Interventional radiologists place needles under CT by hand and eye. They need a mobile needle-guiding robot: an arm on a cart with a touch monitor. The arm holds a guide on the planned line and the doctor pushes the needle. The cart stands beside the scanner table, reaches over the patient and must not creep. It is moved daily by one person and wiped with disinfectant.

After a stop or power failure nothing may fall, and staff must be able to free the patient without mains. A placed needle must leave the guide sideways. Parts touching it are steam sterilised and fitted over a drape without tools. IEC 60601-1 applies.

Given interfaces: tool flange ISO 9409-1-50-4-M6; 20-inch monitor, 4 kg, VESA 100; 18 gauge needle, 1.27 mm.

We machine, weld and assemble in house. Regular suppliers cover casting, forging, moulding, forming, printing, extrusion, sheet metal, coating and electronics.

| Target | Limit |
|---|---|
| Volume | 60 a year |
| Payload at flange | 5 kg |
| Flange reach from arm base, tool pointing down | 800 mm |
| Flange repeatability | ±0.2 mm |
| Needle off line through play, 100 mm past guide | 1 mm |
| Mass | 200 kg |
| Parked width, wheels turned any way | 950 mm |
| Parked height | 1,650 mm |
| Clearance under moving cart | 25 mm |
| Screen height adjustment | 200 mm |
| Tipping | none, payload at full reach, any direction |
| Supply | 230 V, 1,100 W |
| Running after mains loss | 5 min |
| Works cost | €40,000 a cart |
| All tooling | €60,000 |

---

**What the needle asks of the arm**

Holding a guide at a set point on a needle's line takes five axes. A sixth lets the guide turn about the needle, so its open side can face the way the arm will leave. The worst load is 5 kg at full stretch. The worst error is angular: 0.01° at the base moves the flange 0.16 mm.

**Reaching over the patient without tipping**

The links are 425 and 372 mm, and the wrist adds 102 mm with the tool pointing down: 899 mm in the arm's plane.

| Choice | Taken | Rejected, and why |
|---|---|---|
| Arm position | On a column 241 mm ahead of the cart's centre | Central column: 241 mm less reach past the cart |
| Reducer | Strain wave, 100 to 1 | Planetary with 3 arcmin of play: 0.8 mm at 900 mm |
| Large joint size | High-torque size 25 | Size 32: its ring, about 110 mm, does not enter a 104 mm bore |
| Stance | Four locking castors and one powered floor pad | Four powered feet: four actuators and guides |
| Covers | Vacuum formed | Injection moulded: one panel tool, about €80,000, exceeds the tooling limit |

With the front castors trailing inward, the tipping line is 242 mm ahead of centre, almost under the arm's axis. The tipping moment is therefore about the shoulder's load, 130 N m. The rest of the cart resists with 136 kg × 9.81 × 0.242 m = 323 N m, if its centre of mass is midway between the wheels. A 3.8 kg ballast plate sits low, behind the middle.

The column is 101.6 × 4.76 mm steel tube. Its 131 mm above the top plate bends by 130,000 × 131 / (210,000 × 1.70 million) = 0.00005 rad, or 0.04 mm at the flange. A 60 × 4 mm tube would give 0.26 mm.

The arm's foot stands 21 mm above the pedestal, so that the shoulder passes 27.5 mm above the pedestal's cover. A foot of 15 mm would leave 21.5 mm, where a finger could be caught: ISO 13854 asks for 25 mm. The other 2.5 mm are for the spread of casting and paint.

**Six joints from two modules**

At the shoulder the payload asks 5 × 9.81 × 0.93 = 46 N m. The arm's estimated masses of 9.6, 4.4, 1.55, 1.55 and 1.5 kg, at 0.21, 0.61, 0.80, 0.88 and 0.93 m, add 85 N m.

| Axis | Needed to hold | Motor through gear, at 70% | Reducer, mean | Brake × 100 |
|---|---|---|---|---|
| Base | No gravity load on a level floor | 136 N m | 140 N m | 200 N m |
| Shoulder | About 130 N m | 136 N m | 140 N m | 200 N m |
| Elbow | About 53 N m | 136 N m | 140 N m | 200 N m |
| Wrist 1 | About 10 N m, payload 6.6 | 17 N m | 39 N m | 50 N m |
| Wrist 2, tool roll | Less than wrist 1 | 17 N m | 39 N m | 50 N m |

The large joints are rated at 135 N m and the small ones at 16. Base and elbow could be smaller, but three equal large joints and three equal small ones keep part numbers down at this volume.

Each output runs in one crossed roller bearing, 60 × 90 × 13 or 30 × 55 × 10 mm, which takes tilt without a second bearing. A 19-bit ring reads the output itself: 360°/524,288 is 0.01 mm at the flange. Spring-applied brakes close when power goes.

**Holding a needle, then letting it go**

A closed bore would trap the placed needle. The insert therefore has an open groove, 1.33 mm wide, closed by a gate that a finger swings through 90°. Beside the needle, guide, gate and insert stand 7 mm taller than elsewhere. This costs 7 mm of free needle, but guides it over 20 mm toward the gate. With the worst gap of 1.37 mm, play gives 0.10/20 × 100 + 0.05 = 0.55 mm at 100 mm; jaws of 13 mm would give 0.8 mm, and about 1.1 mm with the sideways play. The extra height is at the top, because lower down the open gate would still cover the needle.

Sideways, a groove of 1.35 mm over 26 mm of insert and head gives 0.35 mm. Play of 0.02 mm on the guide's pins, 15 mm apart, and on the insert, over 20 mm, brings this to about 0.6 mm if a push overcomes the insert's sprung ball. Together the two directions reach 0.8 mm.

A wave washer alone would let a hard side push lift the gate 0.2 mm, which adds 0.2/20 × 100 = 1 mm. The gate therefore turns on a knurled screw in a steel thread, which clamps it to the guide and frees it after half a turn. Tightened with 0.1 N m, the screw presses with 0.1/(0.2 × 0.003) = 170 N, and the needle would have to push with 170 × 6.5/22.5 = 49 N to lift the gate. Pushed at 100 mm, even a solid needle of 1,000 MPa bends at 2 N, with 2 × 120/20 = 12 N on the gate.

The guide slips onto two pins through the drape, and a captive thumb screw draws it home. A laminate base insulates the tool. No screw or pin passes right through from arm to tool.

**A floor pad that stays out of the way**

Castors keep some play when locked. A rubber pad 96 mm behind the arm's axis presses on the floor to steady the cart. It travels 50 mm and touches after 40, which leaves 10 mm for dips. The controller stops at 600 N. Lifting the front castors would take about 160 × 9.81 × 242/387 = 980 N.

**A screen that stays where it is put**

The mast turns on a slewing ring. A felt ring under its foot gives drag. A parallelogram with 209 mm links keeps the screen upright. For an estimated 7 kg, the diagonal gas spring needs 68.7 N × length/35 mm: 376 to 452 N over the travel. The 390 N spring with 180 N of friction covers both ends.

**Stopping, and freeing the patient**

Two stop buttons feed a two-channel safety relay, which opens two contactors in series in the 48 V line. All drives lose power and the computer stays on. A separate 24 V battery serves two hold-to-run keys. One opens only the base brake, so the arm swings aside by hand and cannot drop. The other lifts the floor pad.

Mains passes a filtered inlet, an inrush limiter, an isolation transformer and a 1,500 VA backup supply. Earthed guards that need a spanner close the mains bay behind the snap-on side panels.

**Making sixty a year**

| Pieces | Material | Process | What it asks of the shape |
|---|---|---|---|
| Frame | Mild steel S235 | Cut, sawn or turned, then welded and coated | Flat plates and jig-drilled holes |
| Outriggers, seven arm housings | Aluminium A356 | Sand cast, machined | Functional faces machined; housings cored |
| Skirt, shells, side panels | PC-ABS V0 | Vacuum formed, routed | 3 mm wall, draft, rounded edges |
| Gear mounts, motor carriers, end plates | Aluminium 6061-T6 | Turned | Related seats cut in one chucking |
| Hubs, rotor shafts | Steel C45 | Turned | Short stepped bodies |
| Seal sleeves | Stainless steel 420 | Turned, hardened, ground | Plain cylinder |
| Arm tubes, mast, monitor arm | Aluminium 6061-T6 | Turned, milled | Bar, tube and block sizes |
| Needle guide and gate; insert | Aluminium 6061-T6; stainless steel 303 | Milled; turned and milled | Insert's flat and groove cut in one holding |
| Joint caps, bands, pedestal covers | PA12 | Nylon powder printing, painted | No tool or draft |
| Handle | Aluminium 6063-T6 | Tube bending | Bend radius of two diameters |

Reducers, motors, brakes, bearings, drive boards, castors, actuator, gas spring, power units and monitor are bought.

**Cables through the joints**

Power, earth and bus leads climb the column to a connector in the arm's foot. They then run from drive board to drive board through hollow shafts with bores of 12.7 and 7.1 mm. They lie slack and twist, so no slip rings are needed. The monitor has one USB-C cable inside its mast and links.

**Assembly and service**

The frame is welded first. Then come the deck, mast, floor support and electrics, the covers, the legs, the pedestal and the monitor arm. The robot arm is built and run in on the bench, then fixed by five M6 screws under two peel-off covers. A joint opens from its cap: encoder ring, board, brake and motor, reducer, hub screws.

**Check against the brief**

| Target | Verdict |
|---|---|
| 60 a year | Not shown: no piece needs a moulding or die-casting tool, but the hours of machining, welding and assembly per cart have to be summed against the shop's capacity |
| Payload 5 kg | To be tested: shoulder needs about 130 of 135 N m |
| Reach 800 mm | Met: 899 mm |
| Repeatability ±0.2 mm | To be tested |
| Needle play 1 mm | To be tested: 0.55 mm toward the gate and about 0.6 mm at right angles make √(0.55² + 0.6²) = 0.8 mm, with the gate's screw tight |
| Mass 200 kg | To be weighed: estimates run from 160 to 176 kg |
| Width 950 mm | Met: about 860 mm over outward pedals, screen swung in |
| Height 1,650 mm | Met: about 1,450 mm with the screen right down |
| Clearance 25 mm | Met: 36 mm under the skirt's screw heads |
| Screen travel 200 mm | Met: 234 mm |
| Tipping | To be tested: forward, 323 against 130 N m calculated, plus 58 N m while the floor pad presses (600 N × 0.097 m). Sideways, with the wheels turned in, 136 × 9.81 × 0.264 = 352 against at most 130 + 600 × 0.264 = 288 N m. The centre of mass with the screen swung out the same way has to be worked out first |
| 230 V, 1,100 W | To be tested: the controller holds the drives to 570 W, at some cost in speed. (570 W drives + 150 W at 24 V)/0.9 + 90 W computer = 890 W leaves 210 W for transformer and backup losses. With 720 W for the drives it would be about 1,060 W, and the losses may take that over |
| 5 min after mains loss | To be tested: 324 Wh nominal, less at high current |
| Nothing falls | Met for the arm at rest: the shoulder's brake holds 200 against 130 N m. How far the arm sinks while the brakes close is to be measured |
| No creep, moved by one person | To be tested: the pad's grip at 600 N against a push on the arm, and the force that rolls the cart |
| Patient release, sterilising, IEC 60601-1 | To be tested |
| Works cost, tooling | Not costed; formed covers, sand castings, printed trim and repeated joints serve them. Both sums have to be drawn up from suppliers' prices and shop hours before release |

Weak spots, all still open:
- The shoulder has little torque to spare. The arm's parts must be weighed, and its links lightened if the load passes 135 N m.
- The gate is only as firm as fingers make it. With its screw left half a turn loose, a hard side push can lift it 0.25 mm, which adds 0.25/20 × 100 = 1.25 mm of play and breaks the 1 mm limit; a looser screw adds more. So the instructions for use make tightening it a step before each needle. That alone is not enough: a catch that clamps the gate whenever it is shut must replace the screw.
- The felt under the mast can soak up disinfectant, so the need for a cart that can be wiped is missed there. A sprung ring of solid plastic must replace it. Its spring and what keeps it from turning have to be worked out, and its drag be tested.

**The felt ring and the gate's screw are left to replace**

The model that follows still has both. The plastic ring and the gate's catch must be drawn and tried before release.

design.py (build123d, millimetres) builds the pieces and their assembly, and ends with product, the parts list, where each made piece names the folder of its shop programs. Its other words: bodies: what moves as one, the first standing still; joins: how the copies of a body hold; joints: a tree, each at 0 in the pose drawn; stops: copies that meet at the end of a range; loops: pins that close a linkage; couples: gears, screws, belts and cables; cables: drawn only; order: each copy with the way it comes from, and how far; show: about six seconds of the product at work; yearly: how many are made in a year; spec: the ratings, loads, sizes and flows of such a product; drives: what moves each axis; tools: tool points with their payload; tolerances: datums, sizes and fits that matter, by piece. Part 1 of 5:

FILE: design.py
"""Needle-guiding surgical robot: a six-axis arm, a monitor mast and their cart."""

import math
from types import SimpleNamespace

from build123d import *


def sin(a):
    return math.sin(math.radians(a))


def cos(a):
    return math.cos(math.radians(a))


def tan(a):
    return math.tan(math.radians(a))


def polar(r, a):
    return r * cos(a), r * sin(a)


# ---------------------------------------------------------------- Sizes

# Arm
ARM_X, UPPER_ARM, FOREARM = -241, 425, 372
BASE_TURN, SHOULDER_RISE, ELBOW_BEND, WRIST_BEND = -21.7, 42.7, 88, 0.5
SEAM, SLIP, BOND, LEAD_IN = 1, 0.04, 0.04, 0.4
EDGE_BREAK = 0.3  # on the cut edges that a hand meets, before they are coated
BEARING_TIGHT, PIN_TIGHT, NIP, NIP_BAND = 0.01, 0.03, 0.15, 0.02  # press fits, what a bearing's seat is shorter than the ring that it clamps, and how close each of its lengths is held
CLOSE, TRUE, SEAL_STOP, MOUNT_SEAT = 0.01, 0.02, 1, 10  # the play of the pilots that centre a motor, how true seats run to each other, the lip behind a seal, the length of a gear mount's seat
RATIO, JOINT_SPEED, PAYLOAD = 100, 180, 5
BOARD_T, LOW_POST, HIGH_POST, CAP_WALL, INLAY_T, CAP_FLOOR = 1.6, 5, 8, 3, 1, 1.8
BRAKE_FLANGE, RING_T, SPIGOT_H, STUD_L, TUBE_STEP, BRAKE_KEY = 2, 2, 2, 5, 2, (2, 8, 1.2)  # the key: width, length, depth in the shaft
READ_HEAD, READ_GAP, CODE_T, CLAMP_H, CLAMP_WALL, CLAMP_TURN, CLAMP_SCREW = 0.7, 0.3, 1.2, 5.4, 5.5, 260, (2, 8)  # the output encoder

# The two joint modules. z runs from the output face to the cap
LARGE = SimpleNamespace(
    name="Large", d=111, bore=104, length=136, cap=8, inlay=73, branch=110, branch_z=67, face=70, blend=11, lip=6, mouth=82, journal=70, boss=66, way=20,
    main=(60, 90, 13), hub_top=23, hub_screw=(5, 48, 8, 20), hub_sink=6, boss_thread=14.5, cone_screw=20, pin=(5, 24, 8), hub_pin=16, cone_pin=16,
    tube=(15.875, 1.6), steady=(15, 21, 4), pilot=20, hub_way=13, input_seal=(32, 42, 4), lead=2.6,
    gear=25, cup=(63, 32), cup_boss=(40, 5), cup_screw=(6, 30, 8, 16), spline=(85, 10), spline_screw=(4, 75, 12, 20), cam_screw=(3, 24, 3, 20),
    shoulder=22, mount_screw=(4, 97, 10, 25), register=2, web=59.5, front_z=61, front=(30, 42, 7), flange_top=64, carrier_screw=(4, 96, 4, 25),
    carrier=88, motor=(76, 24, 44, 56), winding=5, stack_z=74, lead_hole=9, carrier_top=106.5, plate=5, rear=(25, 37, 7), preload=(31, 0.4, 1.2, 60), plate_screw=(3, 82, 3, 16),
    shaft_bore=18, brake=(68, 12, 24), post_circle=60, board=82, ring=34, motor_ring=38, rated=135, peak=180, gear_rating=(140, 204), motor_rating=1.95, brake_rating=2,
    grams=dict(main=(127, 173), gear=(210, 84, 126), motor=(440, 165), brake=(215, 35), board=60, ring=(7, 17), front=(9, 17), steady=(1.3, 2.1)))
SMALL = SimpleNamespace(
    name="Small", d=77, bore=70, length=106, cap=6, inlay=50, branch=76, branch_z=56, face=45, blend=5, lip=4.5, mouth=48, journal=38, boss=34, way=12,
    main=(30, 55, 10), hub_top=17.5, hub_screw=(4, 19, 6, 25), hub_sink=0, boss_thread=11, cone_screw=16, pin=(3, 10.5, 6), hub_pin=22, cone_pin=12,
    tube=(9.525, 1.2), steady=(9, 14, 4.5), pilot=11, hub_way=7.5, input_seal=(22, 28, 4), lead=1.7,
    gear=17, cup=(43, 28), cup_boss=(27, 4), spline=(60, 6.5), spline_screw=(3, 54, 12, 12), cam_screw=(2.5, 15, 3, 16),
    shoulder=17, mount_screw=(3, 63, 6, 20), register=1.5, web=49, front_z=50, front=(20, 32, 7), flange_top=54, carrier_screw=(2.5, 65, 4, 20),
    carrier=59, motor=(50, 8, 26, 35), winding=4, stack_z=62, lead_hole=7, carrier_top=77.5, plate=4, rear=(17, 26, 5), preload=(21, 0.3, 1.2, 30), plate_screw=(2.5, 54.5, 3, 12),
    shaft_bore=10, brake=(48, 10, 16.5), post_circle=40, board=58, ring=22, motor_ring=30, rated=16, peak=28, gear_rating=(39, 54), motor_rating=0.25, brake_rating=0.5,
    grams=dict(main=(48, 72), gear=(75, 30, 45), motor=(70, 28), brake=(80, 12), board=28, ring=(5, 10), front=(6, 12), steady=(0.7, 1.2)))
SMALL.cup_screw = SMALL.hub_screw  # one ring of screws holds cup and hub
for j in (LARGE, SMALL):
    j.boss_h = SEAM + j.lip
    j.main_top = j.lip + j.main[2]
    j.spline_top = j.hub_top + j.cup[1]
    j.spline_z = j.spline_top - j.spline[1]
    j.mount_top = j.spline_z + j.register
    j.plate_top = j.carrier_top + j.plate
    j.preload_z = j.plate_top - j.plate / 4 - j.preload[2]
    j.rear_z = j.preload_z - j.rear[2]
    j.brake_top = j.plate_top + j.brake[1]
    j.board_z = j.brake_top + LOW_POST
    j.board_top = j.board_z + BOARD_T
    j.post_top = j.board_top + HIGH_POST
    j.ring_z = j.board_top + READ_HEAD + READ_GAP
    j.tube_z, j.tube_top = j.lip + TUBE_STEP, j.ring_z + CLAMP_H - 0.9
    j.top = j.length + j.cap
    j.tube_seat, j.tube_bore = j.steady[0], j.tube[0] - 2 * j.tube[1]
    j.shaft_top = j.brake_top + 1 + RING_T
    j.steady_z = j.shaft_top - j.steady[2]
    j.seal = j.lip - SEAL_STOP - 0.5
    j.input_z, j.input_boss = j.spline_top + 0.3, j.input_seal[1] + 6
    j.key_z, j.brake_hub = j.plate_top + BRAKE_KEY[1] / 2 + 0.1, j.brake[2] + 5
    j.rim = j.bore - 0.4
ELBOW = SimpleNamespace(**vars(LARGE) | dict(name="Elbow", length=112, branch=96, branch_z=56, face=68, blend=8))  # the forearm's empty root
POST_TURN, PLATE_TURN, CARRIER_TURN, TUBE_PLUG, MOTOR_PLUG = 60, 30, 45, 120, 240
SLEEVE_L, RUBBER_TIGHT = 12, 1.03

# Links
TUBE_D, TUBE_WALL, TUBE_SEAT, TUBE_LAP, NECK_BORE = 73.025, 3.175, 67, 25, 58
CONE_RIM, CONE_L, CONE_NECK, CONE_FLOOR, WRIST_NECK, SPANNER_AT = 9, 35, 79, 7, 12, 17
SPANNER_HOLE, SPOT_FACE = (5, 11), 7  # the hole's diameter and its depth under the cone's rim
BAND_D, BAND_W, TUBE_SCREWS, TUBE_SCREW_AT = 78, 12, 4, 6.5
UPPER_TUBE = UPPER_ARM - 2 * (LARGE.face + CONE_L)
FORE_TUBE = FOREARM - ELBOW.face - CONE_L - SMALL.face - WRIST_NECK
FOOT_D, FOOT_H, FOOT_PILOT, FOOT_FLANGE, FOOT_CIRCLE, FOOT_SINK = 120, 21, 40, (147, 12), 132, 6.5  # the shoulder passes 27.5 above the pedestal's cover
FOOT_SCREWS, FOOT_PIN = [polar(FOOT_CIRCLE / 2, -40 + 55 * k) for k in range(5)], polar(FOOT_CIRCLE / 2, -110)  # no screw lies under the parked shoulder
CAP_ROD, CAP_DROP = 100, LARGE.length - ELBOW.length
ELBOW_FLOOR = LARGE.post_top - CAP_DROP - CAP_ROD

# Tool. The flange is ISO 9409-1-50-4-M6
WRIST_D, FLANGE_L, ISO_CIRCLE, ISO_RECESS, ISO_PIN = 76, 30, 50, 31.5, 6
ADAPTER_L, ADAPTER_FLOOR, ADAPTER_BORE, LIGHT_L, BUTTON_AT, BUTTON_SEAT = 43, 8, 46, 11, 29, 36
ADAPTER_NECK, ADAPTER_END, LIGHT_BORE, LIGHT_STEP, LED_STRIP, SCREW_WELL = 66, ADAPTER_L + LIGHT_L, 70, 1.5, (1.5, 8), 11.5
TOOL_BOARD, TOOL_POSTS, TOOL_BOARD_Z = 38, [(-13, 0), (13, 0)], ADAPTER_FLOOR + HIGH_POST
TOOL_BASE_T, TOOL_SINK, TOOL_SCREWS = 8, 4.5, [polar(28, a + b) for a in (90, 270) for b in (-17, 17)]
TOOL_PIN, BASE_PIN, FRAME_PINS = (4, 10), (0, -28), [(21, 0), (-23, 0)]
FRAME_HALF, CHEEK_HALF, HOOD_D, HOOD_END, CHEEK_NOSE = 12.7, 24, 66, 28, (92, 102)
TOOL_BACK, TOOL_BELLY = [(8, 26), (25, 26), (72, -13), (100, -13)], [(102, -43), (22, -43), (8, -29)]
CHEEK_SCREWS, NOSE_SCREW = [(19, 15), (28, -29), (65, -27)], (106, -32)
CHEEK_STEP = [(8, -12), (31, -12), (76, -48), (8, -48)]
FINGER_AT, FINGER_RISE, GUIDE_L, GUIDE_T, GUIDE_BACK, TONGUE_W, TONGUE_L, NEEDLE_AT = (121, -26), 27, 33, 13, 12, 8, 10, 26
GUIDE_LAP, GUIDE_PINS, GUIDE_PIN, GUIDE_PLAY, THREAD_INSERT = 11, [(-7, -1.5), (7.3, 3.7)], (3, 12), 0.02, (5, 6)
THUMB_AT, THUMB_HEAD, THUMB_COLLAR, THUMB_THREAD = (5.5, -1.5), (9, 6), (6, 4), 5
GATE_AT, GATE_L, GATE_PIVOT, GATE_PAD, GATE_RANGE, GATE_STOP, GATE_PIN = 17.5, 14, (4, 10), (5.5, 8.5), (0, 90), (4.25, 50), (2, 8, 2)
GUIDE_RISE, GUIDE_STEP, GATE_STEP = 7, 20, 7.5  # how much taller the jaws are beside the needle, and where on each of them that starts
GUIDE_TOP, GUIDE_H = GUIDE_T / 2 + GUIDE_RISE, GUIDE_T + GUIDE_RISE
BUTTON_L, SOCKET_L = 18, 10
INSERT_D, INSERT_FLAT, INSERT_HEAD, INSERT_WAIST, NEEDLE_WAY, PLUNGER = 6, 2, (9, 7.5), 4, 1.33, (7, 1.5, 0.4)
WAY_BAND, FLUSH_BAND = 0.01, 0.02  # on each face of the needle's groove, and on the two faces on which the gate slides
JAW_Z = -NEEDLE_WAY / 2
INSERT_Z = JAW_Z + INSERT_FLAT

# Cabinet
NOSE_X, NOSE_R, HALF_W, REAR_X, REAR_R, FLARE = -158, 178, 180, 262, 50, 1.5
LEAN, WALL, FRONT_EDGE, REAR_EDGE = 1.8, 3, -75, 85
SKIRT_Z, BAND_Z, BAND_TOP, SHELL_Z, TRIM_Z, TRIM_T, DECK_TOP, DECK_REAR = 40, 100, 134, 135, 670, 6.35, 696, 174
BAND_OUT, BAND_WALL, BAND_SEAM, SKIRT_OUT, SKIRT_ROUND = 3, 9, 101, 6, 36
PANEL_MID, PANEL_RISE, PANEL_GAP = 402, 27, 0.8
PANEL_ROWS = [(-62, -278, 219, 268.5, 72), (-38, -274, 218, 267.5, 71), (2, -250, 215, 266, 66), (32, -222, 178, 244, 44)]  # height out of the side, front, rear, half the upright size, corner
STRIP_X, STRIP_L, STRIP_W, EMBLEM_Z, EMBLEM_D = 88, 394, 10, 505, 36
SHELL_TOP = TRIM_Z - 0.4
STUD_AT, POST_OUT, WASHER_T, STUD_REACH, STUD_SHANK, SHELL_SAG = (-200, 200), 17, 2, 13, 20, 0.5
GUARD_SPACER, GUARD_BOSS, BOSS_SPIGOT, SHELL_HOLE, SHELL_RUBBER = (6.1, 8.7, 8), 18, (8, 4), 11.5, (9.5, 18)
BOSS_TOP = WASHER_T - GUARD_SPACER[2]
GUARD_T, GUARD_EDGE, GUARD_L, LAMP_LEAD, GUARD_GROMMET = 1.52, 12, 516, (30, 180), (6, 10, 14, 1.5)
HANDLE_D, HANDLE_WALL, HANDLE_HALF, HANDLE_R, HANDLE_LEAN, HANDLE_H, HANDLE_AT, PLUG_L = 22.225, 2, 145, 45, 19, 121, (196, 0, 650), 20
HANDLE_BOW, HANDLE_BOW_R = 24, 300  # the cross bar bows back, and leaves the fingers 25 from the turning mast
VENT_Z, VENT_PITCH, VENT_L, VENT_W, FAN_Y, PORT_Z, PORT_WINDOW = 560, 12, 80, 5, 55, 335, (180, 64)

# Legs and castors
CASTOR_X, CASTOR_Y, LEG_TURN, LEG_TOP, LEG_UNDER, LEG_HEAD, LEG_ROOT, LEG_BLEND = 281, 303, 30, 198, 161, 34, 44, 30
LEG_SLOPE, LEG_ROUND, PAD_END, PAD_SCREWS = (52, 124), 45, 222, [(180, -24), (180, 24), (206, -24), (206, 24)]
FIXTURE_HOLES, FIXTURE_WELL = [(170, 0), (206, 0)], (20, 8)  # by these a pad is screwed to the milling fixture
COLLAR_D, COLLAR_H, WHEEL_D, WHEEL_W, WHEEL_Y, TRAIL, TYRE = 61, 18, 120, 22, 25, 39, 8

# Frame
BASE_T, PLATE_T, SHELF_T, PANEL_T, TOP_Z, SHELF_Z = 15.88, 6.35, 4.76, 4.76, 660, 385
POST_R, GROMMET, AIR_DUCT = 7, (24, 30, 34, 2), (208, 96, 7, 10)
POST_W, POST_WALL, POST_X, COLUMN_D, COLUMN_WALL, COLUMN_TOP, COLUMN_HEAD, COLUMN_HOLE_Z = 38.1, 4.76, (-100, 104), 101.6, 4.76, 813, (110, 22), 560
BASE_Z, BACK_X, BACK_HALF, BACK_TOP, BAR = BAND_Z - BASE_T, 228, 105, 640, (38.1, 9.525, 310)
BALLAST, BALLAST_X, BALLAST_SCREWS = (170, 150, 19.05), 60, [(x, y) for x in (-5, 105) for y in (-55, 55)]
SUPPORT_X, SUPPORT, SUPPORT_PAD, SUPPORT_STROKE, GUIDE_Y, SHAFT_D, SHAFT_L = -145, (200, 190, 7.94), 3, 50, 66, 20, 145
SKIRT_SCREWS = [(x, y) for x in (-15, 150) for y in (-112, 112)] + [(-272, 0)]
BAND_SCREWS = {"front": [(-300, -45), (-300, 45)], "rear": [(243, -45), (243, 45)]}
DECK_SCREWS = [(x, s * y) for x, y in ((-190, 128), (40, 134)) for s in (-1, 1)]

# Electrics: length, width, height, middle
TRANSFORMER, TRANSFORMER_Z, LIMITER, LIMITER_AT = (160, 130), 187, (30, 90, 55), (45, 285)  # both hang on the rear panel
BACKUP, BACKUP_THREADS = (155, 340, 240, 5), (100, 190)  # it lies across the cart, and comes out sideways between the posts
RELEASE_BATTERY, RELEASE_Z, AIR_HOLES = (70, 80, 45), 50, (52, 180, 42)
COMPUTER, CONTROLLER, SUPPLY_48 = (150, 160, 70, -5), (105, 190, 125, 160), (80, 190, 60, -135)
TRAY, TRAY_X, TRAY_T, TRAY_FOOT = (150, 196, 95), -5, 1.52, 19
STOP_BOARD, STOP_AT, CONTACTOR_AT, SUPPLY_24, SUPPLY_24_AT = (110, 80), (10, -45), [(-55, 45), (-15, 45)], (50, 80, 90), (42, 45)
PORTS = {"Network socket": -15, "Camera socket": 13, "Breathing sensor socket": 41, "Foot switch socket": 69}
STOP_PLUGS = {"supply": (38, 30), "contactor 1": (-38, 30), "contactor 2": (-10, 30), "safety relay": (-44, -8), "lamps": (-20, -32), "fans": (10, -32), "controller": (44, -8)}
CONTACTOR, RELAY, RELAY_AT, UNIT_THREADS = (36, 56, 70), (22.5, 84, 90), (-66, -54), [(0, -20), (0, 20)]
PANEL_KEYS, REAR_STOP, STOP_WINDOW = {"Reset key": (27, PORT_Z + 20), "Power switch": (55, PORT_Z + 20), "Floor release key": (27, PORT_Z - 20)}, (0, 622), 34
INLET_Y, STUD_PLACE, EARTH_AT = -60, (0, PORT_Z + 21), (-60, PORT_Z - 45)

# Pedestal
SLEEVE_R, SLEEVE_REAR, SLEEVE_WALL = 58, 65, 2.5
BLOCK_R, BLOCK_L, BLOCK_STEP, BLOCK_Z, TAIL_Z, BLOCK_TOP, DARK_T, DARK_IN = 80, 225, 80, 773, 794, 843, 6, 5
KEY_WELL, KEY_L, STOP_L, END_WALL, POCKET_HALF, CEILING = 24, 26, 34, 6, 57, 5  # the keys lie in wells, 31 under the shoulder as it passes
BLOCK_SCREW, FOOT_SEAT, COVER_END, SLEEVE_FLARE = (8, 89, 6, 20), BLOCK_TOP - FOOT_FLANGE[1], 78, 3
KEYS, END_Z = [(125, -35), (125, 0), (125, 35)], (TAIL_Z + BLOCK_TOP - CEILING) / 2
END_STOP, END_KEY = (0, END_Z), (35, END_Z)  # stop button and brake release on the tail's end face, beyond and below the shoulder's sweep

# Mast and monitor
SWIVEL_X, SWIVEL_D, SWIVEL_POST, SWIVEL_RANGE, SWIVEL_STOP, STOP_POST = 25, 190, (76, 100), (-30, 100), (76, 200), (25, 12)
SLEW, SLEW_Z, SLEW_IN, SLEW_OUT = (55, 120, 15), 709, (5, 65, 8, 65), (5, 105, 8, 25)
FOOT_Z, FOOT_TOP, FOOT_R, HEEL_Z, MAST_AT = 706, 749, 100, 726, (135, -93)
MAST_D, MAST_WALL, MAST_TOP, MAST_FLAT, MAST_STRIP, MAST_SCREWS = 57.15, 12.7, 1223, 19, (41, 1177), (44.5, (0, 110, 250))
TOE_R, STRIP_T, PLUG_WAY, PLUG_TURN = 14, 2, 16, 25  # a USB-C plug passes the ways, and turns in the wider bores at their corners
SWIVEL_BUSH, THRUST_WASHER, LINK_BUSH, BUSH_FLANGE = (28, 32, 12), (28, 35, 0.5), (8, 10, 4), (15, 1)  # bore, outside, length
PIN_STUB, PIN_JOURNAL, PIN_GROOVE, GROOVE_W, PIN_BORE, STOP_CIRCLE, STOP_DOWEL = 35, 38, 19.5, 9, 16, 44.5, (8, 24, 18)
PIN_D, GROOVE_D, SOCKET_DEPTH = SWIVEL_BUSH[0], SWIVEL_BUSH[0] - 4, PIN_JOURNAL + 1
BRAKE_PAD, BRAKE_SCREW, BRAKE_SPRING, STACK = (8.3, 6.5), (10, 8), (4.2, 8, 0.4, 0.05), 4  # a disc spring: bore, outside, thickness, and what is left of its cone
PIVOT_CAP, BARREL_CAP_T, PRY_SLOT, PRY_TURNS = (16, 1.2), 1.5, (9, 3), (285, 125)
SWING, SWING_RANGE, KNUCKLE_H, LUG_W, LUG_SLOT, LUG_END = -54.2, (-100, 135), 93.5, 30, 17, 9
LINK_L, LINK_DROP, LINK_GAP, LINK_W, REAR_PIVOT, FRONT_PIVOT, LOWER_PIVOT_Z = 209, 27.7, 35, 40, 38, 56, 1272
HEAD_Z, HEAD_H, PAN, PAN_RANGE, TILT_Z, TILT_RANGE, TONGUE, TILT_STOP = 1166, 62, -84, (-5, 145), 1337, (-11, 11), 24, 12
SCREEN, SCREEN_BACK, VESA, VESA_T, GRIP_Y, GRIP_D, GRIP_L, GRIP_AHEAD, HOLDER = (436, 268, 38), 56, 100, 7.94, 256, 15.875, 268, 26, (21, 48, 32)
WAVE_GAP, TILT_DOWEL, FRICTION_DISC, DISC_SPRING = 0.7, (6, 32), (8.2, 38, 1.6), (8.2, 20, 1, 0.14)
LINK_INSIDE, LINK_SPRING = LUG_W / 2 + WAVE_GAP + BUSH_FLANGE[1], (8.4, 14, 0.2)  # a light wave spring takes up each side's play
GRIP_END, UPPER_LINK, LOWER_LINK = 6, (13, 19, 13), (15, 10, 24)  # a link's back, its depth, and its back at the front pin
LIFT_RANGE = [LINK_DROP + way * math.degrees(math.acos((UPPER_LINK[1] + LOWER_LINK[1]) / LINK_GAP)) for way in (-1, 1)]  # until the links' edges meet

# Fasteners: pitch, clearance hole, cap head, hexagon key
PITCH = {2: 0.4, 2.5: 0.45, 3: 0.5, 4: 0.7, 5: 0.8, 6: 1, 8: 1.25, 10: 1.5, 12: 1.75}
CLEAR = {2: 2.4, 2.5: 2.9, 3: 3.4, 4: 4.5, 5: 5.5, 6: 6.6, 8: 9, 10: 11, 12: 13.5}
HEAD = {2: 3.8, 2.5: 4.5, 3: 5.5, 4: 7, 5: 8.5, 6: 10, 8: 13, 10: 16}
KEY = {2: 1.5, 2.5: 2, 3: 2.5, 4: 3, 5: 4, 6: 5, 8: 6, 10: 8}

# ---------------------------------------------------------------- Features that many pieces share

X, Y, Z = Vector(1, 0, 0), Vector(0, 1, 0), Vector(0, 0, 1)
UP = (Align.CENTER, Align.CENTER, Align.MIN)
FEATURES = []  # the turned outlines and hole tables of what has been built, for the shop's programs


def circle_of(d, count, turn=0):
    return [polar(d / 2, turn + 360 * k / count) for k in range(count)]


def pattern(screw, half_step=False, turn=0):
    """The places of a ring of screws, given as (thread, circle, count, length)."""
    return circle_of(screw[1], screw[2], turn + half_step * 180 / screw[2])


def corners(a, b, x=0, y=0):
    return [(x + p * a / 2, y + q * b / 2) for p in (-1, 1) for q in (-1, 1)]


def top(z):
    return Plane.XY.offset(z)


def under(z):
    """A face that looks down. Places on it are given by their x and y all the same."""
    return Plane((0, 0, z), X, -Z)


def radial(r, a, z):
    return Plane((*polar(r, a), z), Z, (*polar(1, a), 0))


def spot(face, x, y):
    """The place (x, y) on a face, with z out of it."""
    return face.location * Pos(x, -y if face.z_dir.Z < -0.999 else y)


def steps(z, *stages):
    """The corners of a stepped outline that starts at z. A stage is (diameter, up to z) or, for a cone, (diameter, up to z, diameter there)."""
    points = []
    for d, end, *other in stages:
        points += [p for p in ((d / 2, z), ((other[0] if other else d) / 2, end)) if p not in points[-1:]]
        z = end
    return points


def section(outside, inside=None, lead_in=LEAD_IN):
    """Half the section of a round piece, in the XZ plane, with a lead-in at each square outside corner."""
    loop = outside + (inside or [(0, outside[0][1]), (0, outside[-1][1])])[::-1]
    points = []
    for a, b, c in zip(loop[-1:] + loop, loop, loop[1:] + loop[:1]):
        before, after = Vector(*b) - Vector(*a), Vector(*c) - Vector(*b)
        size = round(min(lead_in, before.length / 3, after.length / 3), 1)
        if size and b[0] and before.normalized().cross(after.normalized()).Z > 0.99:
            points += [tuple(Vector(*b) - before.normalized() * size)[:2], tuple(Vector(*b) + after.normalized() * size)[:2]]
        else:
            points.append(b)
    FEATURES.append({"turned": points})
    return Face(Wire.make_polygon([(r, 0, z) for r, z in points]))


def ring(bore, d, z, height, lead_in=LEAD_IN):
    return section(steps(z, (d, z + height)), bore and steps(z, (bore, z + height)), lead_in)


def holes(face, places, d, depth, through=True, bore=None, sink=None, thread=None, ream=False):
    """Holes into a face. bore: (diameter, depth) of a counterbore; sink: diameter of a countersink; thread: (size, depth, pitch)."""
    points = [(d / 2, 0), (d / 2, -depth), (0, -depth - (0 if through else d / 2 / tan(59)))]
    if wide := bore or thread:
        points = [(wide[0] / 2, 0), (wide[0] / 2, -wide[1])] + ([(d / 2, -wide[1])] + points[1:] if wide[1] < depth else points[2:])
    if sink:
        points = [(sink / 2, 0), (d / 2, (d - sink) / 2)] + points[1:]
    points = [(0, 0.5), (points[0][0], 0.5)] + points[(not sink):]
    drill = Solid.revolve(Face(Wire.make_polygon([(r, 0, z) for r, z in points])), 360, Axis.Z)
    add([drill.moved(spot(face, *p)) for p in places], mode=Mode.SUBTRACT)
    FEATURES.extend({"at": tuple(spot(face, *p).position), "along": tuple(-face.z_dir), "d": d, "depth": depth, "through": through,
                     "bore": bore, "sink": sink, "thread": thread, "ream": ream} for p in places)


def tapped(face, places, size, depth, through=False):
    """Threads, plain at their major diameter. A blind one is drilled three pitches deeper."""
    core = {8: 6.8, 12: 10.2}.get(size, round(size - PITCH[size], 2))
    holes(face, places, core, depth + (0 if through else 3 * PITCH[size]), through, thread=(size, depth, PITCH[size]))


def clearance(face, places, size, depth, sunk=0):
    """Holes for cap screws, with their heads sunk if asked."""
    holes(face, places, CLEAR[size], depth, bore=(math.ceil(2 * HEAD[size] + 1) / 2, sunk) if sunk else None)


def outline(points, radius=0):
    """A flat outline through corners, all rounded by one radius or each by its own."""
    with BuildSketch() as shape:
        Polygon(*points, align=None)
        for p, r in zip(points, radius if isinstance(radius, list) else [radius] * len(points)):
            if r:
                fillet(shape.vertices().sort_by_distance((*p, 0))[0], r)
    face = shape.face()
    return face if face.normal_at().Z > 0 else -face


def arc_slot(r, start, end, width):
    """The slot in which a stop pin runs."""
    with BuildSketch() as slot:
        SlotArc(Edge.make_circle(r, start_angle=0, end_angle=end - start).rotate(Axis.Z, start), width)
    face = slot.face()
    return face if face.normal_at().Z > 0 else -face


def block(x0, x1, y0, y1, z0, z1, mode=Mode.ADD):
    add(Solid.make_box(x1 - x0, y1 - y0, z1 - z0, Plane((x0, y0, z0))), mode=mode)


def peg(face, places, d, height, mode=Mode.ADD):
    add([Solid.make_cylinder(d / 2, height).moved(spot(face, *p)) for p in places], mode=mode)


# ---------------------------------------------------------------- Joint modules


def branch_face(j):
    """The top of the boss on a housing's branch, to which the next hub or cone is screwed."""
    return Plane((j.face + j.boss_h, 0, j.branch_z), Y, X)


def housing_form(j, stock=0):
    """The outside of a housing: a barrel and a branch that blend into each other."""
    with BuildPart() as form:
        with Locations((0, 0, -20)):
            Cylinder(j.d / 2, j.length + 40, rotation=(0, 0, 180), align=UP)
        with BuildSketch(Plane.YZ):
            with Locations((0, j.branch_z)):
                Circle(j.branch / 2)
        extrude(amount=j.face + stock)
        fillet([e for e in form.edges() if e.geom_type not in (GeomType.LINE, GeomType.CIRCLE)], j.blend)
        block(-j.d, j.d, -j.d, j.d, -stock, j.length + stock, Mode.INTERSECT)
    return form.part


def housing_mouth(j):
    return (j.bore, j.length - LEAD_IN), (j.bore, j.length, j.bore + 2 * LEAD_IN)


def housing_bore(j):
    """The seal's stop, and the seats of the seal, the main bearing and the gear mount, each with its lead-in. It is warmed to take bearing and mount."""
    wide, seat, race = 2 * LEAD_IN, j.shoulder + MOUNT_SEAT, j.main[1] - BEARING_TIGHT
    return steps(0, (j.mouth - 4, SEAL_STOP), (j.mouth, j.lip - LEAD_IN), (j.mouth, j.lip, j.mouth + wide), (race, j.shoulder - LEAD_IN), (race, j.shoulder, race + wide),
                 (j.rim, seat), (j.rim, seat + 1, j.bore), *housing_mouth(j))


def boss_holes(j, face):
    """The threads and the dowel's hole by which a boss takes a hub or a cone."""
    d, r, depth = j.pin
    tapped(face, pattern(j.hub_screw, True), j.hub_screw[0], j.boss_thread)
    holes(face, [(r, 0)], d - PIN_TIGHT, depth + 1, through=False, ream=True)


def pin_holes(j, face, depth, turns=(0,)):
    holes(face, [polar(j.pin[1], turn) for turn in turns], j.pin[0] + PIN_TIGHT, depth, ream=True)


def branch_boss(j):
    peg(branch_face(j).offset(-j.boss_h), [(0, 0)], j.boss - SLIP, j.boss_h)
    holes(branch_face(j), [(0, 0)], j.way, j.face + j.boss_h - j.bore / 2 + 2, ream=True)
    boss_holes(j, branch_face(j))


def make_housing(j):
    with BuildPart() as housing:
        add(housing_form(j))
        revolve(section(housing_bore(j), None, 0), mode=Mode.SUBTRACT)
        branch_boss(j)
        clearance(under(0), pattern(j.mount_screw, True), j.mount_screw[0], j.shoulder, j.mount_screw[0] + 0.2)
        if j is SMALL:
            holes(radial(j.d / 2, 180, 5), [(0, 0)], 2, 1.5, through=False)  # the zero mark
    return housing.part


def make_hub(j):
    with BuildPart() as hub:
        start, end, face = j.lip - SPIGOT_H, j.hub_top + SPIGOT_H, top(j.hub_top)
        revolve(section(steps(start, (j.way - SLIP, j.lip + NIP), (j.main[0] + BEARING_TIGHT, j.main_top), (j.journal, j.hub_top), (j.pilot, end)),
                        steps(start, (j.hub_way, j.tube_z), (j.tube_seat, end))))
        clearance(face, pattern(j.hub_screw, True), j.hub_screw[0], j.hub_top - j.lip, j.hub_sink)
        pin_holes(j, face, j.hub_top - j.lip)
        if j is LARGE:
            tapped(face, pattern(j.cup_screw), j.cup_screw[0], j.hub_top - j.lip, through=True)
    return hub.part


def make_seal_sleeve(j):
    """Hardened and ground for the seal's lip. It is bonded onto the boss, and clamps the main bearing's inner ring with it."""
    with BuildPart() as sleeve:
        revolve(section(steps(-SEAM, (j.journal, j.lip - 1), (j.journal, j.lip, j.journal - 0.8)), steps(-SEAM, (j.boss, j.lip)), 0.2))
    return sleeve.part


def make_cable_tube(j):
    """Bonded onto a step in the hub. Its far end slides through a sealed bearing in the rotor, which centres the output encoder and shuts the grease in."""
    with BuildPart() as tube:
        revolve(ring(j.tube_bore, j.tube_seat - BOND / 2, j.tube_z, j.tube_top - j.tube_z, 0.3))
    return tube.part


def make_gear_mount(j):
    """Its rim is a shrink fit in the housing, so that the spline's register runs true to the main bearing."""
    with BuildPart() as mount:
        revolve(section(steps(j.main_top, (j.main[1] - 0.3, j.shoulder + NIP), (j.rim + PIN_TIGHT, j.mount_top)),
                        steps(j.main_top, (j.mouth - 2, j.hub_top + 2), (j.cup[0] + 3, j.spline_z), (j.spline[0], j.mount_top))))
        tapped(under(j.shoulder + NIP), pattern(j.mount_screw, True), j.mount_screw[0], 2.5 * j.mount_screw[0])
        tapped(top(j.spline_z), pattern(j.spline_screw), j.spline_screw[0], j.spline_screw[3] - j.spline[1] + 1)
        tapped(top(j.mount_top), pattern(j.carrier_screw, turn=CARRIER_TURN), j.carrier_screw[0], j.carrier_screw[3] - j.flange_top + j.mount_top + 1)
    return mount.part


def lead_z(j):
    """Where the motor's leads pass the carrier's wall."""
    return j.carrier_top - j.winding - 1


def head_room(j):
    """The groove in the carrier's web for the heads of the spline's screws."""
    return j.input_boss, j.spline[0] - 0.2


def make_motor_carrier(j):
    """A lip seal in its web keeps the reducer's grease from motor and brake. Its screws are tightened while the motor turns slowly, so that the wave generator centres itself."""
    with BuildPart() as carrier:
        seal_seat = [(j.input_seal[1], j.input_z + j.input_seal[2])] * (j is LARGE)  # the small seal is pressed flush into the plain bore
        revolve(section(steps(j.mount_top, (j.bore - 0.5, j.flange_top), (j.carrier, j.carrier_top)),
                        steps(j.mount_top, (j.spline[0] + CLOSE, j.input_z), *seal_seat, (j.front[1] - 4, j.front_z), (j.front[1] + BOND / 2, j.front_z + j.front[2]),
                              (j.motor[0] - 2.4, j.stack_z), (j.motor[0] + BOND, j.carrier_top))))
        revolve(ring(*head_room(j), j.input_z, j.web - j.input_z, 0), mode=Mode.SUBTRACT)
        clearance(top(j.flange_top), pattern(j.carrier_screw, turn=CARRIER_TURN), j.carrier_screw[0], j.flange_top - j.mount_top)
        tapped(top(j.carrier_top), pattern(j.plate_screw, turn=PLATE_TURN), j.plate_screw[0], j.plate_screw[3] - j.plate - BRAKE_FLANGE + 1)
        holes(radial(j.carrier / 2, MOTOR_PLUG, lead_z(j)), [(0, 0)], j.lead_hole, (j.carrier - j.motor[0]) / 2 + 0.5)
    return carrier.part


def inner_ring(bearing):
    """The outside of a ball bearing's inner ring."""
    return bearing[0] + 0.32 * (bearing[1] - bearing[0])


def key_seat(j):
    return radial(j.brake[2] / 2 - BRAKE_KEY[2], 0, j.key_z)


def make_rotor_shaft(j):
    with BuildPart() as shaft:
        start, end, seat = j.front_z - 1.5, j.shaft_top, j.front_z + j.front[2]
        front, rear = j.front[0] + BEARING_TIGHT, j.rear[0] + BEARING_TIGHT
        revolve(section(steps(start, (front, seat), (j.front[0] + 3, j.stack_z - 2.5), (j.motor[2] + 3, j.stack_z), (j.motor[2] - BOND, j.stack_z + j.motor[1] + 1),
                              (j.rear[0] + 2.5, j.rear_z), (rear, j.plate_top - 1), (rear, j.plate_top, j.brake[2] - SLIP), (j.brake[2] - SLIP, end)),
                        steps(start, (j.shaft_bore, j.steady_z - 1), (j.shaft_bore + 1.5, j.steady_z), (j.steady[1] + BOND / 2, end))))
        tapped(under(start), pattern(j.cam_screw), j.cam_screw[0], 8)
        with BuildSketch(key_seat(j)):
            SlotOverall(BRAKE_KEY[1], BRAKE_KEY[0])
        extrude(amount=BRAKE_KEY[0], mode=Mode.SUBTRACT)
    return shaft.part


def make_end_plate(j):
    """The rear bearing is bonded into it while its wave washer preloads both of the rotor's bearings."""
    with BuildPart() as plate:
        revolve(section(steps(j.rear_z, (j.rear[1] + 7, j.carrier_top - 1), (j.motor[0], j.carrier_top), (j.carrier, j.plate_top)),
                        steps(j.rear_z, (j.rear[1] + BOND / 2, j.preload_z + j.preload[2]), (j.preload[0], j.plate_top))))
        clearance(top(j.plate_top), pattern(j.plate_screw, turn=PLATE_TURN), j.plate_screw[0], j.plate)
    return plate.part


def post_places(j):
    return circle_of(j.post_circle, 3, POST_TURN)


def make_cap(j):
    with BuildPart() as cap:
        floor = j.top - CAP_WALL
        revolve(section(steps(j.length - 2, (j.bore - 0.4, j.length), (j.d, j.top - 2), (j.d, j.top, j.d - 4)), None, 0))
        peg(top(j.length - 2), [(0, 0)], j.bore - 4, floor - j.length + 2, Mode.SUBTRACT)
        peg(top(j.post_top), post_places(j), 9, floor - j.post_top)
        peg(top(j.top - INLAY_T), [(0, 0)], j.inlay + 0.6, INLAY_T, Mode.SUBTRACT)
        clearance(top(j.top), post_places(j), 3, j.top - j.post_top, j.top - j.post_top - CAP_FLOOR)  # hidden by the inlay
    return cap.part


def make_cap_inlay(j):
    with BuildPart() as inlay:
        Cylinder(j.inlay / 2, INLAY_T, align=UP)
    return inlay.part


def make_ring(bore, d, height, lead_in=0.3):
    """A bearing ring, seal, magnet ring, spacer or washer."""
    with BuildPart() as part:
        revolve(ring(bore, d, 0, height, lead_in))
    return part.part


def make_roller_ring(j, outer):
    middle = (j.main[0] + j.main[1]) / 2 - 1
    return make_ring(*((middle + 0.2, j.main[1]) if outer else (j.main[0], middle)), j.main[2], 0.6)


def make_ball_ring(bearing, outer):
    return make_ring(*((inner_ring(bearing) + 0.2, bearing[1]) if outer else (bearing[0], inner_ring(bearing))), bearing[2])


def make_tube_bearing(j, outer):
    """The inner ring slides on the tube, and only the balls keep it in."""
    with BuildPart() as race:
        add(make_ball_ring(j.steady, outer))
        with Locations((0, 0, j.steady[2] / 2)):
            Torus(inner_ring(j.steady) / 2, 0.6 + 0.1 * outer, mode=Mode.SUBTRACT if outer else Mode.ADD)
    return race.part


def make_wave_spring(bore, d, t, height):
    """Three waves, at their working height."""
    rise = (height - t) / 2
    rims = [Edge.make_spline([(*polar(rim / 2, a), rise + rise * cos(3 * a)) for a in range(0, 360, 10)], periodic=True) for rim in (bore, d)]
    with BuildPart() as washer:
        extrude(Face.make_surface_from_curves(*rims), t, dir=Z)
    return washer.part


def make_preload_washer(j):
    bore, t, height, _ = j.preload
    return make_wave_spring(bore, j.rear[1] - 0.4, t, height)


def make_way_sleeve(j):
    return make_ring(j.way - 3, j.way * RUBBER_TIGHT, SLEEVE_L, 0)


def make_lead_sleeve(j):
    return make_ring(j.lead_hole - 2, j.lead_hole * RUBBER_TIGHT, (j.carrier - j.motor[0]) / 2, 0)


def make_seal(j):
    return make_ring(j.journal, j.mouth, j.seal)


def make_input_seal(j):
    return make_ring(*j.input_seal)


def make_motor_encoder_ring(j):
    """It sits on the brake's hub, and comes off with the brake."""
    return make_ring(j.brake_hub, j.motor_ring, RING_T)


def clamp_face(j):
    """Where the screw's head bears on the output encoder's collar."""
    return Plane((j.tube_seat / 2 + 2.4, 2.5, j.ring_z + (CODE_T + CLAMP_H) / 2), X, Y)


def make_output_encoder_ring(j):
    """Its steel collar slides down the cable tube onto a feeler over the read head, and is clamped there. The axis's zero is taught again whenever it has been off."""
    with BuildPart() as encoder:
        collar, end, face = j.ring_z + CODE_T, j.ring_z + CLAMP_H, clamp_face(j)
        revolve(section(steps(j.ring_z, (j.ring, collar), (j.tube_seat + 2 * CLAMP_WALL, end)), steps(j.ring_z, (j.tube_seat - BOND / 2, end)), 0.3))
        block(0, j.ring, -0.4, 0.4, collar, end, Mode.SUBTRACT)
        block(0, j.ring, -j.ring, j.ring, collar, collar + 0.3, Mode.SUBTRACT)
        block(j.tube_seat / 2 + 0.4, j.ring, face.origin.Y, j.ring, collar, end, Mode.SUBTRACT)
        peg(face.offset(-j.ring), [(0, 0)], CLAMP_SCREW[0], j.ring, Mode.SUBTRACT)
        holes(face, [(0, 0)], CLEAR[CLAMP_SCREW[0]], face.origin.Y)
    return encoder.part


def make_flexspline(j):
    with BuildPart() as cup:
        floor = j.hub_top + j.cup_boss[1]
        revolve(section(steps(j.hub_top, (j.cup_boss[0], floor - 2), (j.cup[0], j.spline_top)),
                        steps(j.hub_top, (j.pilot, floor), (j.cup[0] - 1, j.spline_top))))
        clearance(top(floor), pattern(j.cup_screw, j is SMALL), j.cup_screw[0], j.cup_boss[1])
        if j is SMALL:
            pin_holes(j, top(floor), j.cup_boss[1])
    return cup.part


def make_circular_spline(j):
    with BuildPart() as spline:
        revolve(ring(j.cup[0] + 0.2, j.spline[0], j.spline_z, j.spline[1]))
        clearance(top(j.spline_top), pattern(j.spline_screw), j.spline_screw[0], j.spline[1])
    return spline.part


def cam_z(j):
    return j.front_z + 5.5 - j.cam_screw[3]


def make_wave_generator(j):
    """Its hub is hardened and ground for the input seal's lip."""
    with BuildPart() as cam:
        revolve(section(steps(cam_z(j), (j.cup[0] - 1.2, j.spline_top), (j.input_seal[0], j.front_z)),
                        steps(cam_z(j), (j.shaft_bore, j.front_z - 1.5), (j.front[0] + BEARING_TIGHT + CLOSE, j.front_z))))
        revolve(ring(j.input_seal[0], j.input_boss + 2, j.spline_top - 1, 1, 0), mode=Mode.SUBTRACT)
        clearance(under(cam_z(j)), pattern(j.cam_screw), j.cam_screw[0], j.front_z - 1.5 - cam_z(j))
    return cam.part


def make_stator(j):
    with BuildPart() as stator:
        d, stack, _, gap = j.motor
        start, end = j.stack_z - j.winding, j.stack_z + stack + j.winding
        revolve(section(steps(start, (d - 4.4, j.stack_z), (d, j.stack_z + stack), (d - 4.4, end)),
                        steps(start, (gap + 2, j.stack_z), (gap, j.stack_z + stack), (gap + 2, end))))
        add([Solid.make_box(4, 4, 2, Plane((x - 2, y - 2, end))) for x, y in (polar(gap / 2 + 4, MOTOR_PLUG + a) for a in (-24, 0, 24))])  # Hall sensors
    return stator.part


def make_rotor(j):
    return make_ring(j.motor[2], j.motor[3] - 1.2, j.motor[1])


def make_brake_body(j):
    with BuildPart() as brake:
        disc_z = j.plate_top + BRAKE_FLANGE
        revolve(section(steps(j.plate_top, (j.carrier, disc_z), (j.brake[0], j.brake_top)),
                        steps(j.plate_top, (j.brake[2] + 6, disc_z), (j.brake[0] - 6, disc_z + 2.2), (j.brake[2] + 6, j.brake_top))))
        clearance(top(disc_z), pattern(j.plate_screw, turn=PLATE_TURN), j.plate_screw[0], BRAKE_FLANGE)
        peg(top(j.brake_top - 5.5), post_places(j), 3, 5.5, Mode.SUBTRACT)
    return brake.part


def make_brake_disc(j):
    """Keyed to the rotor's shaft, and free to slide off it."""
    with BuildPart() as disc:
        start, half = j.plate_top + BRAKE_FLANGE + 0.1, (BRAKE_KEY[0] + CLOSE) / 2
        revolve(section(steps(start, (j.brake[0] - 8, start + 2), (j.brake_hub, j.shaft_top)), steps(start, (j.brake[2], j.shaft_top))))
        block(0, j.brake[2] / 2 + 1, -half, half, start, j.shaft_top, Mode.SUBTRACT)
    return disc.part


def make_brake_key():
    with BuildPart() as key:
        with BuildSketch():
            SlotOverall(BRAKE_KEY[1], BRAKE_KEY[0])
        extrude(amount=BRAKE_KEY[0])
    return key.part


PLUG_H = 9.5


def plug_r(j):
    """The middle of the plugs on a drive board."""
    return j.board / 2 - 9


def make_drive_board(j):
    """Servo drive: a three-phase bridge, its controller, two encoder read heads and three keyed sockets. Its plated holes join the earth lead to the joint's metal."""
    with BuildPart() as board:
        revolve(ring(j.tube_seat + 1.5, j.board, j.board_z, BOARD_T, 0))
        holes(top(j.board_top), post_places(j), 3.2, BOARD_T)
        size = j.board / 16
        parts = [(plug_r(j), a, 6, 10, PLUG_H) for a in (0, TUBE_PLUG, MOTOR_PLUG)]
        parts += [(j.board / 2 - size, a + b, size, size * 0.8, 1.2) for a in (208, 272, 328) for b in (-6, 6)]
        parts += [(plug_r(j), 32, size * 1.4, size * 1.4, 1.4), (plug_r(j) + 2, 90, size, size, 5), (plug_r(j) + 2, 150, size, size, 5), (j.ring / 2 - 2, 0, 3, 3, READ_HEAD)]
        add([Solid.make_box(a, b, h, Plane((r - a / 2, -b / 2, j.board_top))).rotate(Axis.Z, turn) for r, turn, a, b, h in parts])
        block(j.motor_ring / 2 - 3.5, j.motor_ring / 2 - 0.5, -1.5, 1.5, j.board_z - 1.5, j.board_z)
    return board.part


# ---------------------------------------------------------------- Links of the arm


def make_arm_foot():
    """The whole arm comes off the cart by this flange, which lies under the pedestal's dark covers"""
    with BuildPart() as foot:
        j, end, (flange, thick) = LARGE, FOOT_H + LARGE.boss_h, FOOT_FLANGE
        revolve(section(steps(-thick - 3, (FOOT_PILOT - SLIP, -thick), (flange, 0), (FOOT_D, FOOT_H - 2), (FOOT_D, FOOT_H, FOOT_D - 4), (j.boss - SLIP, end)), steps(-thick - 3, (j.way, end))))
        boss_holes(j, top(end))
        clearance(top(0), FOOT_SCREWS, 6, thick, FOOT_SINK)
        holes(under(-thick), [FOOT_PIN], 6 + PIN_TIGHT, thick, ream=True)
    return foot.part


def make_elbow_housing():
    with BuildPart() as housing:
        j = ELBOW
        add(housing_form(j))
        revolve(section(steps(ELBOW_FLOOR, *housing_mouth(j)), None, 0), mode=Mode.SUBTRACT)
        peg(under(0), [(0, 0)], j.boss - SLIP, j.boss_h)
        holes(under(-j.boss_h), [(0, 0)], j.way, ELBOW_FLOOR + j.boss_h, ream=True)
        boss_holes(j, under(-j.boss_h))
        tapped(under(-j.boss_h), post_places(j), 3, ELBOW_FLOOR + j.boss_h, through=True)
        branch_boss(j)
    return housing.part


def tube_screw_faces(r, z):
    return [radial(r, 360 * (k + 0.5) / TUBE_SCREWS, z) for k in range(TUBE_SCREWS)]


def spot_face_r(j):
    """Just under the lowest place of the cone's slope round a spanner hole."""
    slope = (j.branch - CONE_NECK) / 2 / (CONE_L - CONE_RIM)
    return round(j.branch / 2 - slope * (SPANNER_AT + SPOT_FACE / 2 - CONE_RIM) - 0.3, 1)

def make_tube_end(j, shape, spanner_holes=(), turns=(-90,)):
    """Joins a housing's branch to a tube: a socket for the boss at one end, a spigot at the other."""
    with BuildPart() as end:
        length, floor = shape[-1][1], j.boss_h + CONE_FLOOR
        revolve(section(steps(0.2, *shape, (TUBE_SEAT - 2 * BOND, length + TUBE_LAP)), steps(0.2, (j.boss, j.boss_h), (j.way, floor), (NECK_BORE, length + TUBE_LAP))))
        clearance(top(floor), pattern(j.hub_screw, True, 90), j.hub_screw[0], CONE_FLOOR)
        pin_holes(j, top(floor), CONE_FLOOR, turns)
        for face in tube_screw_faces(TUBE_SEAT / 2, length + TUBE_SCREW_AT):
            tapped(face, [(0, 0)], 4, (TUBE_SEAT - NECK_BORE) / 2 + 0.3, through=True)
        for face in spanner_holes:  # a spot face lets the drill start square
            sunk = j.branch / 2 - spot_face_r(j)
            peg(face, [(0, 0)], SPOT_FACE, sunk, Mode.SUBTRACT)
            holes(face, [(0, 0)], SPANNER_HOLE[0], SPANNER_HOLE[1] - sunk, through=False)
    return end.part


def make_cone(j):
    return make_tube_end(j, [(j.branch, CONE_RIM), (j.branch, CONE_L, CONE_NECK)], [radial(spot_face_r(j), a, SPANNER_AT) for a in (0, 180)], (-90, -180) if j is LARGE else (-90,))


def make_wrist_adapter():
    return make_tube_end(SMALL, [(SMALL.branch, WRIST_NECK)])


def make_link_tube(length):
    with BuildPart() as tube:
        lap, bore = TUBE_LAP + 2, TUBE_D - 2 * TUBE_WALL
        revolve(section(steps(0, (TUBE_D, length)), steps(0, (TUBE_SEAT, lap), (TUBE_SEAT, lap + 1, bore), (bore, length - lap - 1), (bore, length - lap, TUBE_SEAT), (TUBE_SEAT, length))))
        for z in (TUBE_SCREW_AT, length - TUBE_SCREW_AT):  # under the bands
            for face in tube_screw_faces(TUBE_D / 2, z):
                holes(face, [(0, 0)], CLEAR[4], TUBE_WALL + 0.3, sink=9.6)
    return tube.part


def make_seam_band():
    """One half of the band that hides a tube's screws."""
    with BuildPart() as band:
        revolve(section(steps(0, (BAND_D, BAND_W - 2), (BAND_D, BAND_W, BAND_D - 2)), steps(0, (TUBE_D + 0.2, BAND_W)), 0), revolution_arc=180)
    return band.part


# ---------------------------------------------------------------- Tool


def make_tool_flange():
    with BuildPart() as flange:
        j = SMALL
        revolve(section(steps(-j.boss_h, (j.boss - SLIP, 0), (WRIST_D, FLANGE_L)), steps(-j.boss_h, (j.way, FLANGE_L - 18), (ISO_RECESS, FLANGE_L))))
        boss_holes(j, under(-j.boss_h))
        tapped(top(FLANGE_L), circle_of(ISO_CIRCLE, 4, 45), 6, 10)
        holes(top(FLANGE_L), [(ISO_CIRCLE / 2, 0)], ISO_PIN - PIN_TIGHT, 9, through=False, ream=True)
    return flange.part


LED_Z = ADAPTER_L + (LIGHT_L + LIGHT_STEP) / 2 - 1


def adapter_ports():
    """Two hand-guiding buttons and a socket: face, hole, spot face."""
    return [(radial(WRIST_D / 2, a, BUTTON_AT), d, seat) for a, d, seat in ((90, 12, 17), (270, 12, 17), (0, 8, 12))]


def make_tool_adapter():
    """Its neck passes through the light ring and carries the tool's base"""
    with BuildPart() as adapter:
        face, screws = top(ADAPTER_END), circle_of(ISO_CIRCLE, 4, 45)
        revolve(section(steps(-4, (ISO_RECESS - SLIP, 0), (WRIST_D, ADAPTER_L), (LIGHT_BORE - 0.2, ADAPTER_L + LIGHT_STEP), (ADAPTER_NECK, ADAPTER_END)),
                        steps(-4, (16, ADAPTER_FLOOR), (ADAPTER_BORE, ADAPTER_END))))
        peg(top(ADAPTER_FLOOR), screws, SCREW_WELL, ADAPTER_END, Mode.SUBTRACT)
        clearance(under(0), screws, 6, ADAPTER_FLOOR)
        holes(under(0), [(ISO_CIRCLE / 2, 0)], ISO_PIN + PIN_TIGHT, 7, through=False, ream=True)
        tapped(top(ADAPTER_FLOOR), TOOL_POSTS, 3, STUD_L + 1)
        tapped(face, TOOL_SCREWS, 4, 10)
        holes(face, [BASE_PIN], TOOL_PIN[0] - PIN_TIGHT, 7, through=False, ream=True)
        holes(radial(ADAPTER_NECK / 2, 90, LED_Z), [(0, 0)], 3.5, (ADAPTER_NECK - ADAPTER_BORE) / 2 + 0.5)
        for face, d, seat in adapter_ports():
            wall = BUTTON_SEAT - ADAPTER_BORE / 2 + 1
            holes(face, [(0, 0)], seat, WRIST_D / 2 - BUTTON_SEAT, bore=(seat, WRIST_D / 2 - BUTTON_SEAT))
            holes(face.offset(BUTTON_SEAT - WRIST_D / 2), [(0, 0)], d - 1, wall, thread=(d, wall, 1))
    return adapter.part


def make_tool_board():
    """A node of the bus, with the buttons' inputs and the outputs for socket and light."""
    with BuildPart() as board:
        Cylinder(TOOL_BOARD / 2, BOARD_T, align=UP)
        holes(top(BOARD_T), TOOL_POSTS, 3.2, BOARD_T)
        for y in (-9, 9):
            block(-7, 7, y - 2, y + 2, BOARD_T, BOARD_T + 4)
        block(-3, 3, -3, 3, -4, 0)
    return board.part


def make_light_ring():
    """A little shorter than the adapter's neck, so that it carries nothing."""
    return make_ring(LIGHT_BORE, WRIST_D, LIGHT_L - 0.2)


FRAME_SCREWS = [(13, 0), (-13, 0)]


def make_tool_base():
    """Insulates the tool, and with it the needle, from the arm. No screw or pin reaches from one to the other: 5 of creepage and 1.8 of laminate lie between them."""
    with BuildPart() as base:
        revolve(section(steps(-3, (ADAPTER_BORE - SLIP, 0), (WRIST_D - 1, TOOL_BASE_T))))
        clearance(top(TOOL_BASE_T), TOOL_SCREWS, 4, TOOL_BASE_T, TOOL_SINK)
        holes(top(TOOL_BASE_T), FRAME_PINS, TOOL_PIN[0] + PIN_TIGHT, 5, through=False, ream=True)
        holes(under(0), [BASE_PIN], TOOL_PIN[0] + PIN_TIGHT, 5, through=False, ream=True)
        clearance(under(-3), FRAME_SCREWS, 5, TOOL_BASE_T + 3)
    return base.part


FINGER = Pos(*FINGER_AT) * Rot(0, 0, FINGER_RISE)
SLOPE_FROM, SLOPE_TO = Vector(*TOOL_BACK[1]), Vector(*TOOL_BACK[2])
SLOPE = Plane((SLOPE_FROM + SLOPE_TO) / 2, SLOPE_TO - SLOPE_FROM, Z.cross(SLOPE_TO - SLOPE_FROM))
COVER, COVER_SCREWS = (48, 34, 2.5), corners(40, 17)


def on_finger(x, y):
    return tuple((FINGER * Pos(x, y)).position)[:2]


def make_tool_frame():
    """The cranked spine of the tool, along x. Its tongue takes the needle guide on two pins, and keeps the thumb screw captive behind a short thread."""
    with BuildPart() as frame:
        nose = [on_finger(x, y * GUIDE_T / 2) for x, y in ((-7, 1), (TONGUE_L, 1), (TONGUE_L, -1))]
        extrude(outline(TOOL_BACK + nose + TOOL_BELLY, [0, 4, 8, 4, 5.5, 0, 0, 6, 6, 0]), FRAME_HALF, both=True)
        for start, z in ((-GUIDE_LAP, TONGUE_W / 2), (0, -TONGUE_W / 2 - FRAME_HALF)):
            add(Solid.make_box(2 * TONGUE_L - start, 4 * GUIDE_T, FRAME_HALF, Plane((start, -2 * GUIDE_T, z))).moved(FINGER), mode=Mode.SUBTRACT)
        for face in (top(FRAME_HALF), under(-FRAME_HALF)):
            tapped(face, [*CHEEK_SCREWS, NOSE_SCREW], 3, 8)
        for x, y in GUIDE_PINS:
            holes(top(TONGUE_W / 2), [on_finger(x, y)], GUIDE_PIN[0] - GUIDE_PLAY, TONGUE_W, through=x > 0, ream=True)
        holes(top(TONGUE_W / 2), [on_finger(*THUMB_AT)], CLEAR[3], THUMB_THREAD + 0.5, through=False)
        tapped(under(-TONGUE_W / 2), [on_finger(*THUMB_AT)], 3, TONGUE_W - THUMB_THREAD - 0.5, through=True)
        root = Plane((TOOL_BASE_T, 0, 0), Y, -X)
        tapped(root, FRAME_SCREWS, 5, 10)
        holes(root, FRAME_PINS, TOOL_PIN[0] - PIN_TIGHT, 7, through=False, ream=True)
        tapped(SLOPE, COVER_SCREWS, 2, 5)
    return frame.part


def make_tool_cheek(side):
    with BuildPart() as cheek:
        extrude(top(FRAME_HALF) * outline([*TOOL_BACK, (CHEEK_NOSE[1], TOOL_BACK[-1][1] - 2), *TOOL_BELLY]), CHEEK_HALF - FRAME_HALF)
        chamfer([e for e in cheek.faces().sort_by(Axis.Z)[-1].edges() if TOOL_BASE_T + 1 < e.center().X < CHEEK_NOSE[0]], 4)
        extrude(Plane.XZ * outline([(CHEEK_NOSE[0], CHEEK_HALF), (CHEEK_NOSE[1], FRAME_HALF + 1), (CHEEK_NOSE[1] + 1, CHEEK_HALF)]), 60, both=True, mode=Mode.SUBTRACT)
        extrude(top(CHEEK_HALF) * outline(CHEEK_STEP, [0, 8, 0, 0]), -1, mode=Mode.SUBTRACT)
        with BuildPart() as hood:
            peg(Plane.YZ.offset(TOOL_BASE_T), [(0, 0)], HOOD_D, HOOD_END - TOOL_BASE_T - 3)
            block(0, HOOD_END, 18, HOOD_D, 0.1, CHEEK_HALF - 4, Mode.INTERSECT)
            block(0, HOOD_END, 0, TOOL_BACK[0][1] + 0.3, 0, FRAME_HALF, Mode.SUBTRACT)
        clearance(top(CHEEK_HALF), CHEEK_SCREWS, 3, CHEEK_HALF - FRAME_HALF, 2.5)
        if side < 0:
            mirror(about=Plane.XY, mode=Mode.REPLACE)
    return cheek.part


def make_tool_cover():
    with BuildPart() as cover:
        with BuildSketch():
            RectangleRounded(*COVER[:2], 3)
        extrude(amount=COVER[2])
        with BuildSketch(top(COVER[2])):
            RectangleRounded(32, 20, 2)
        extrude(amount=-1, mode=Mode.SUBTRACT)
        clearance(top(COVER[2]), COVER_SCREWS, 2, COVER[2])
    return cover.part


GATE_PIN_AT = (GATE_AT + polar(*GATE_STOP)[0], polar(*GATE_STOP)[1])
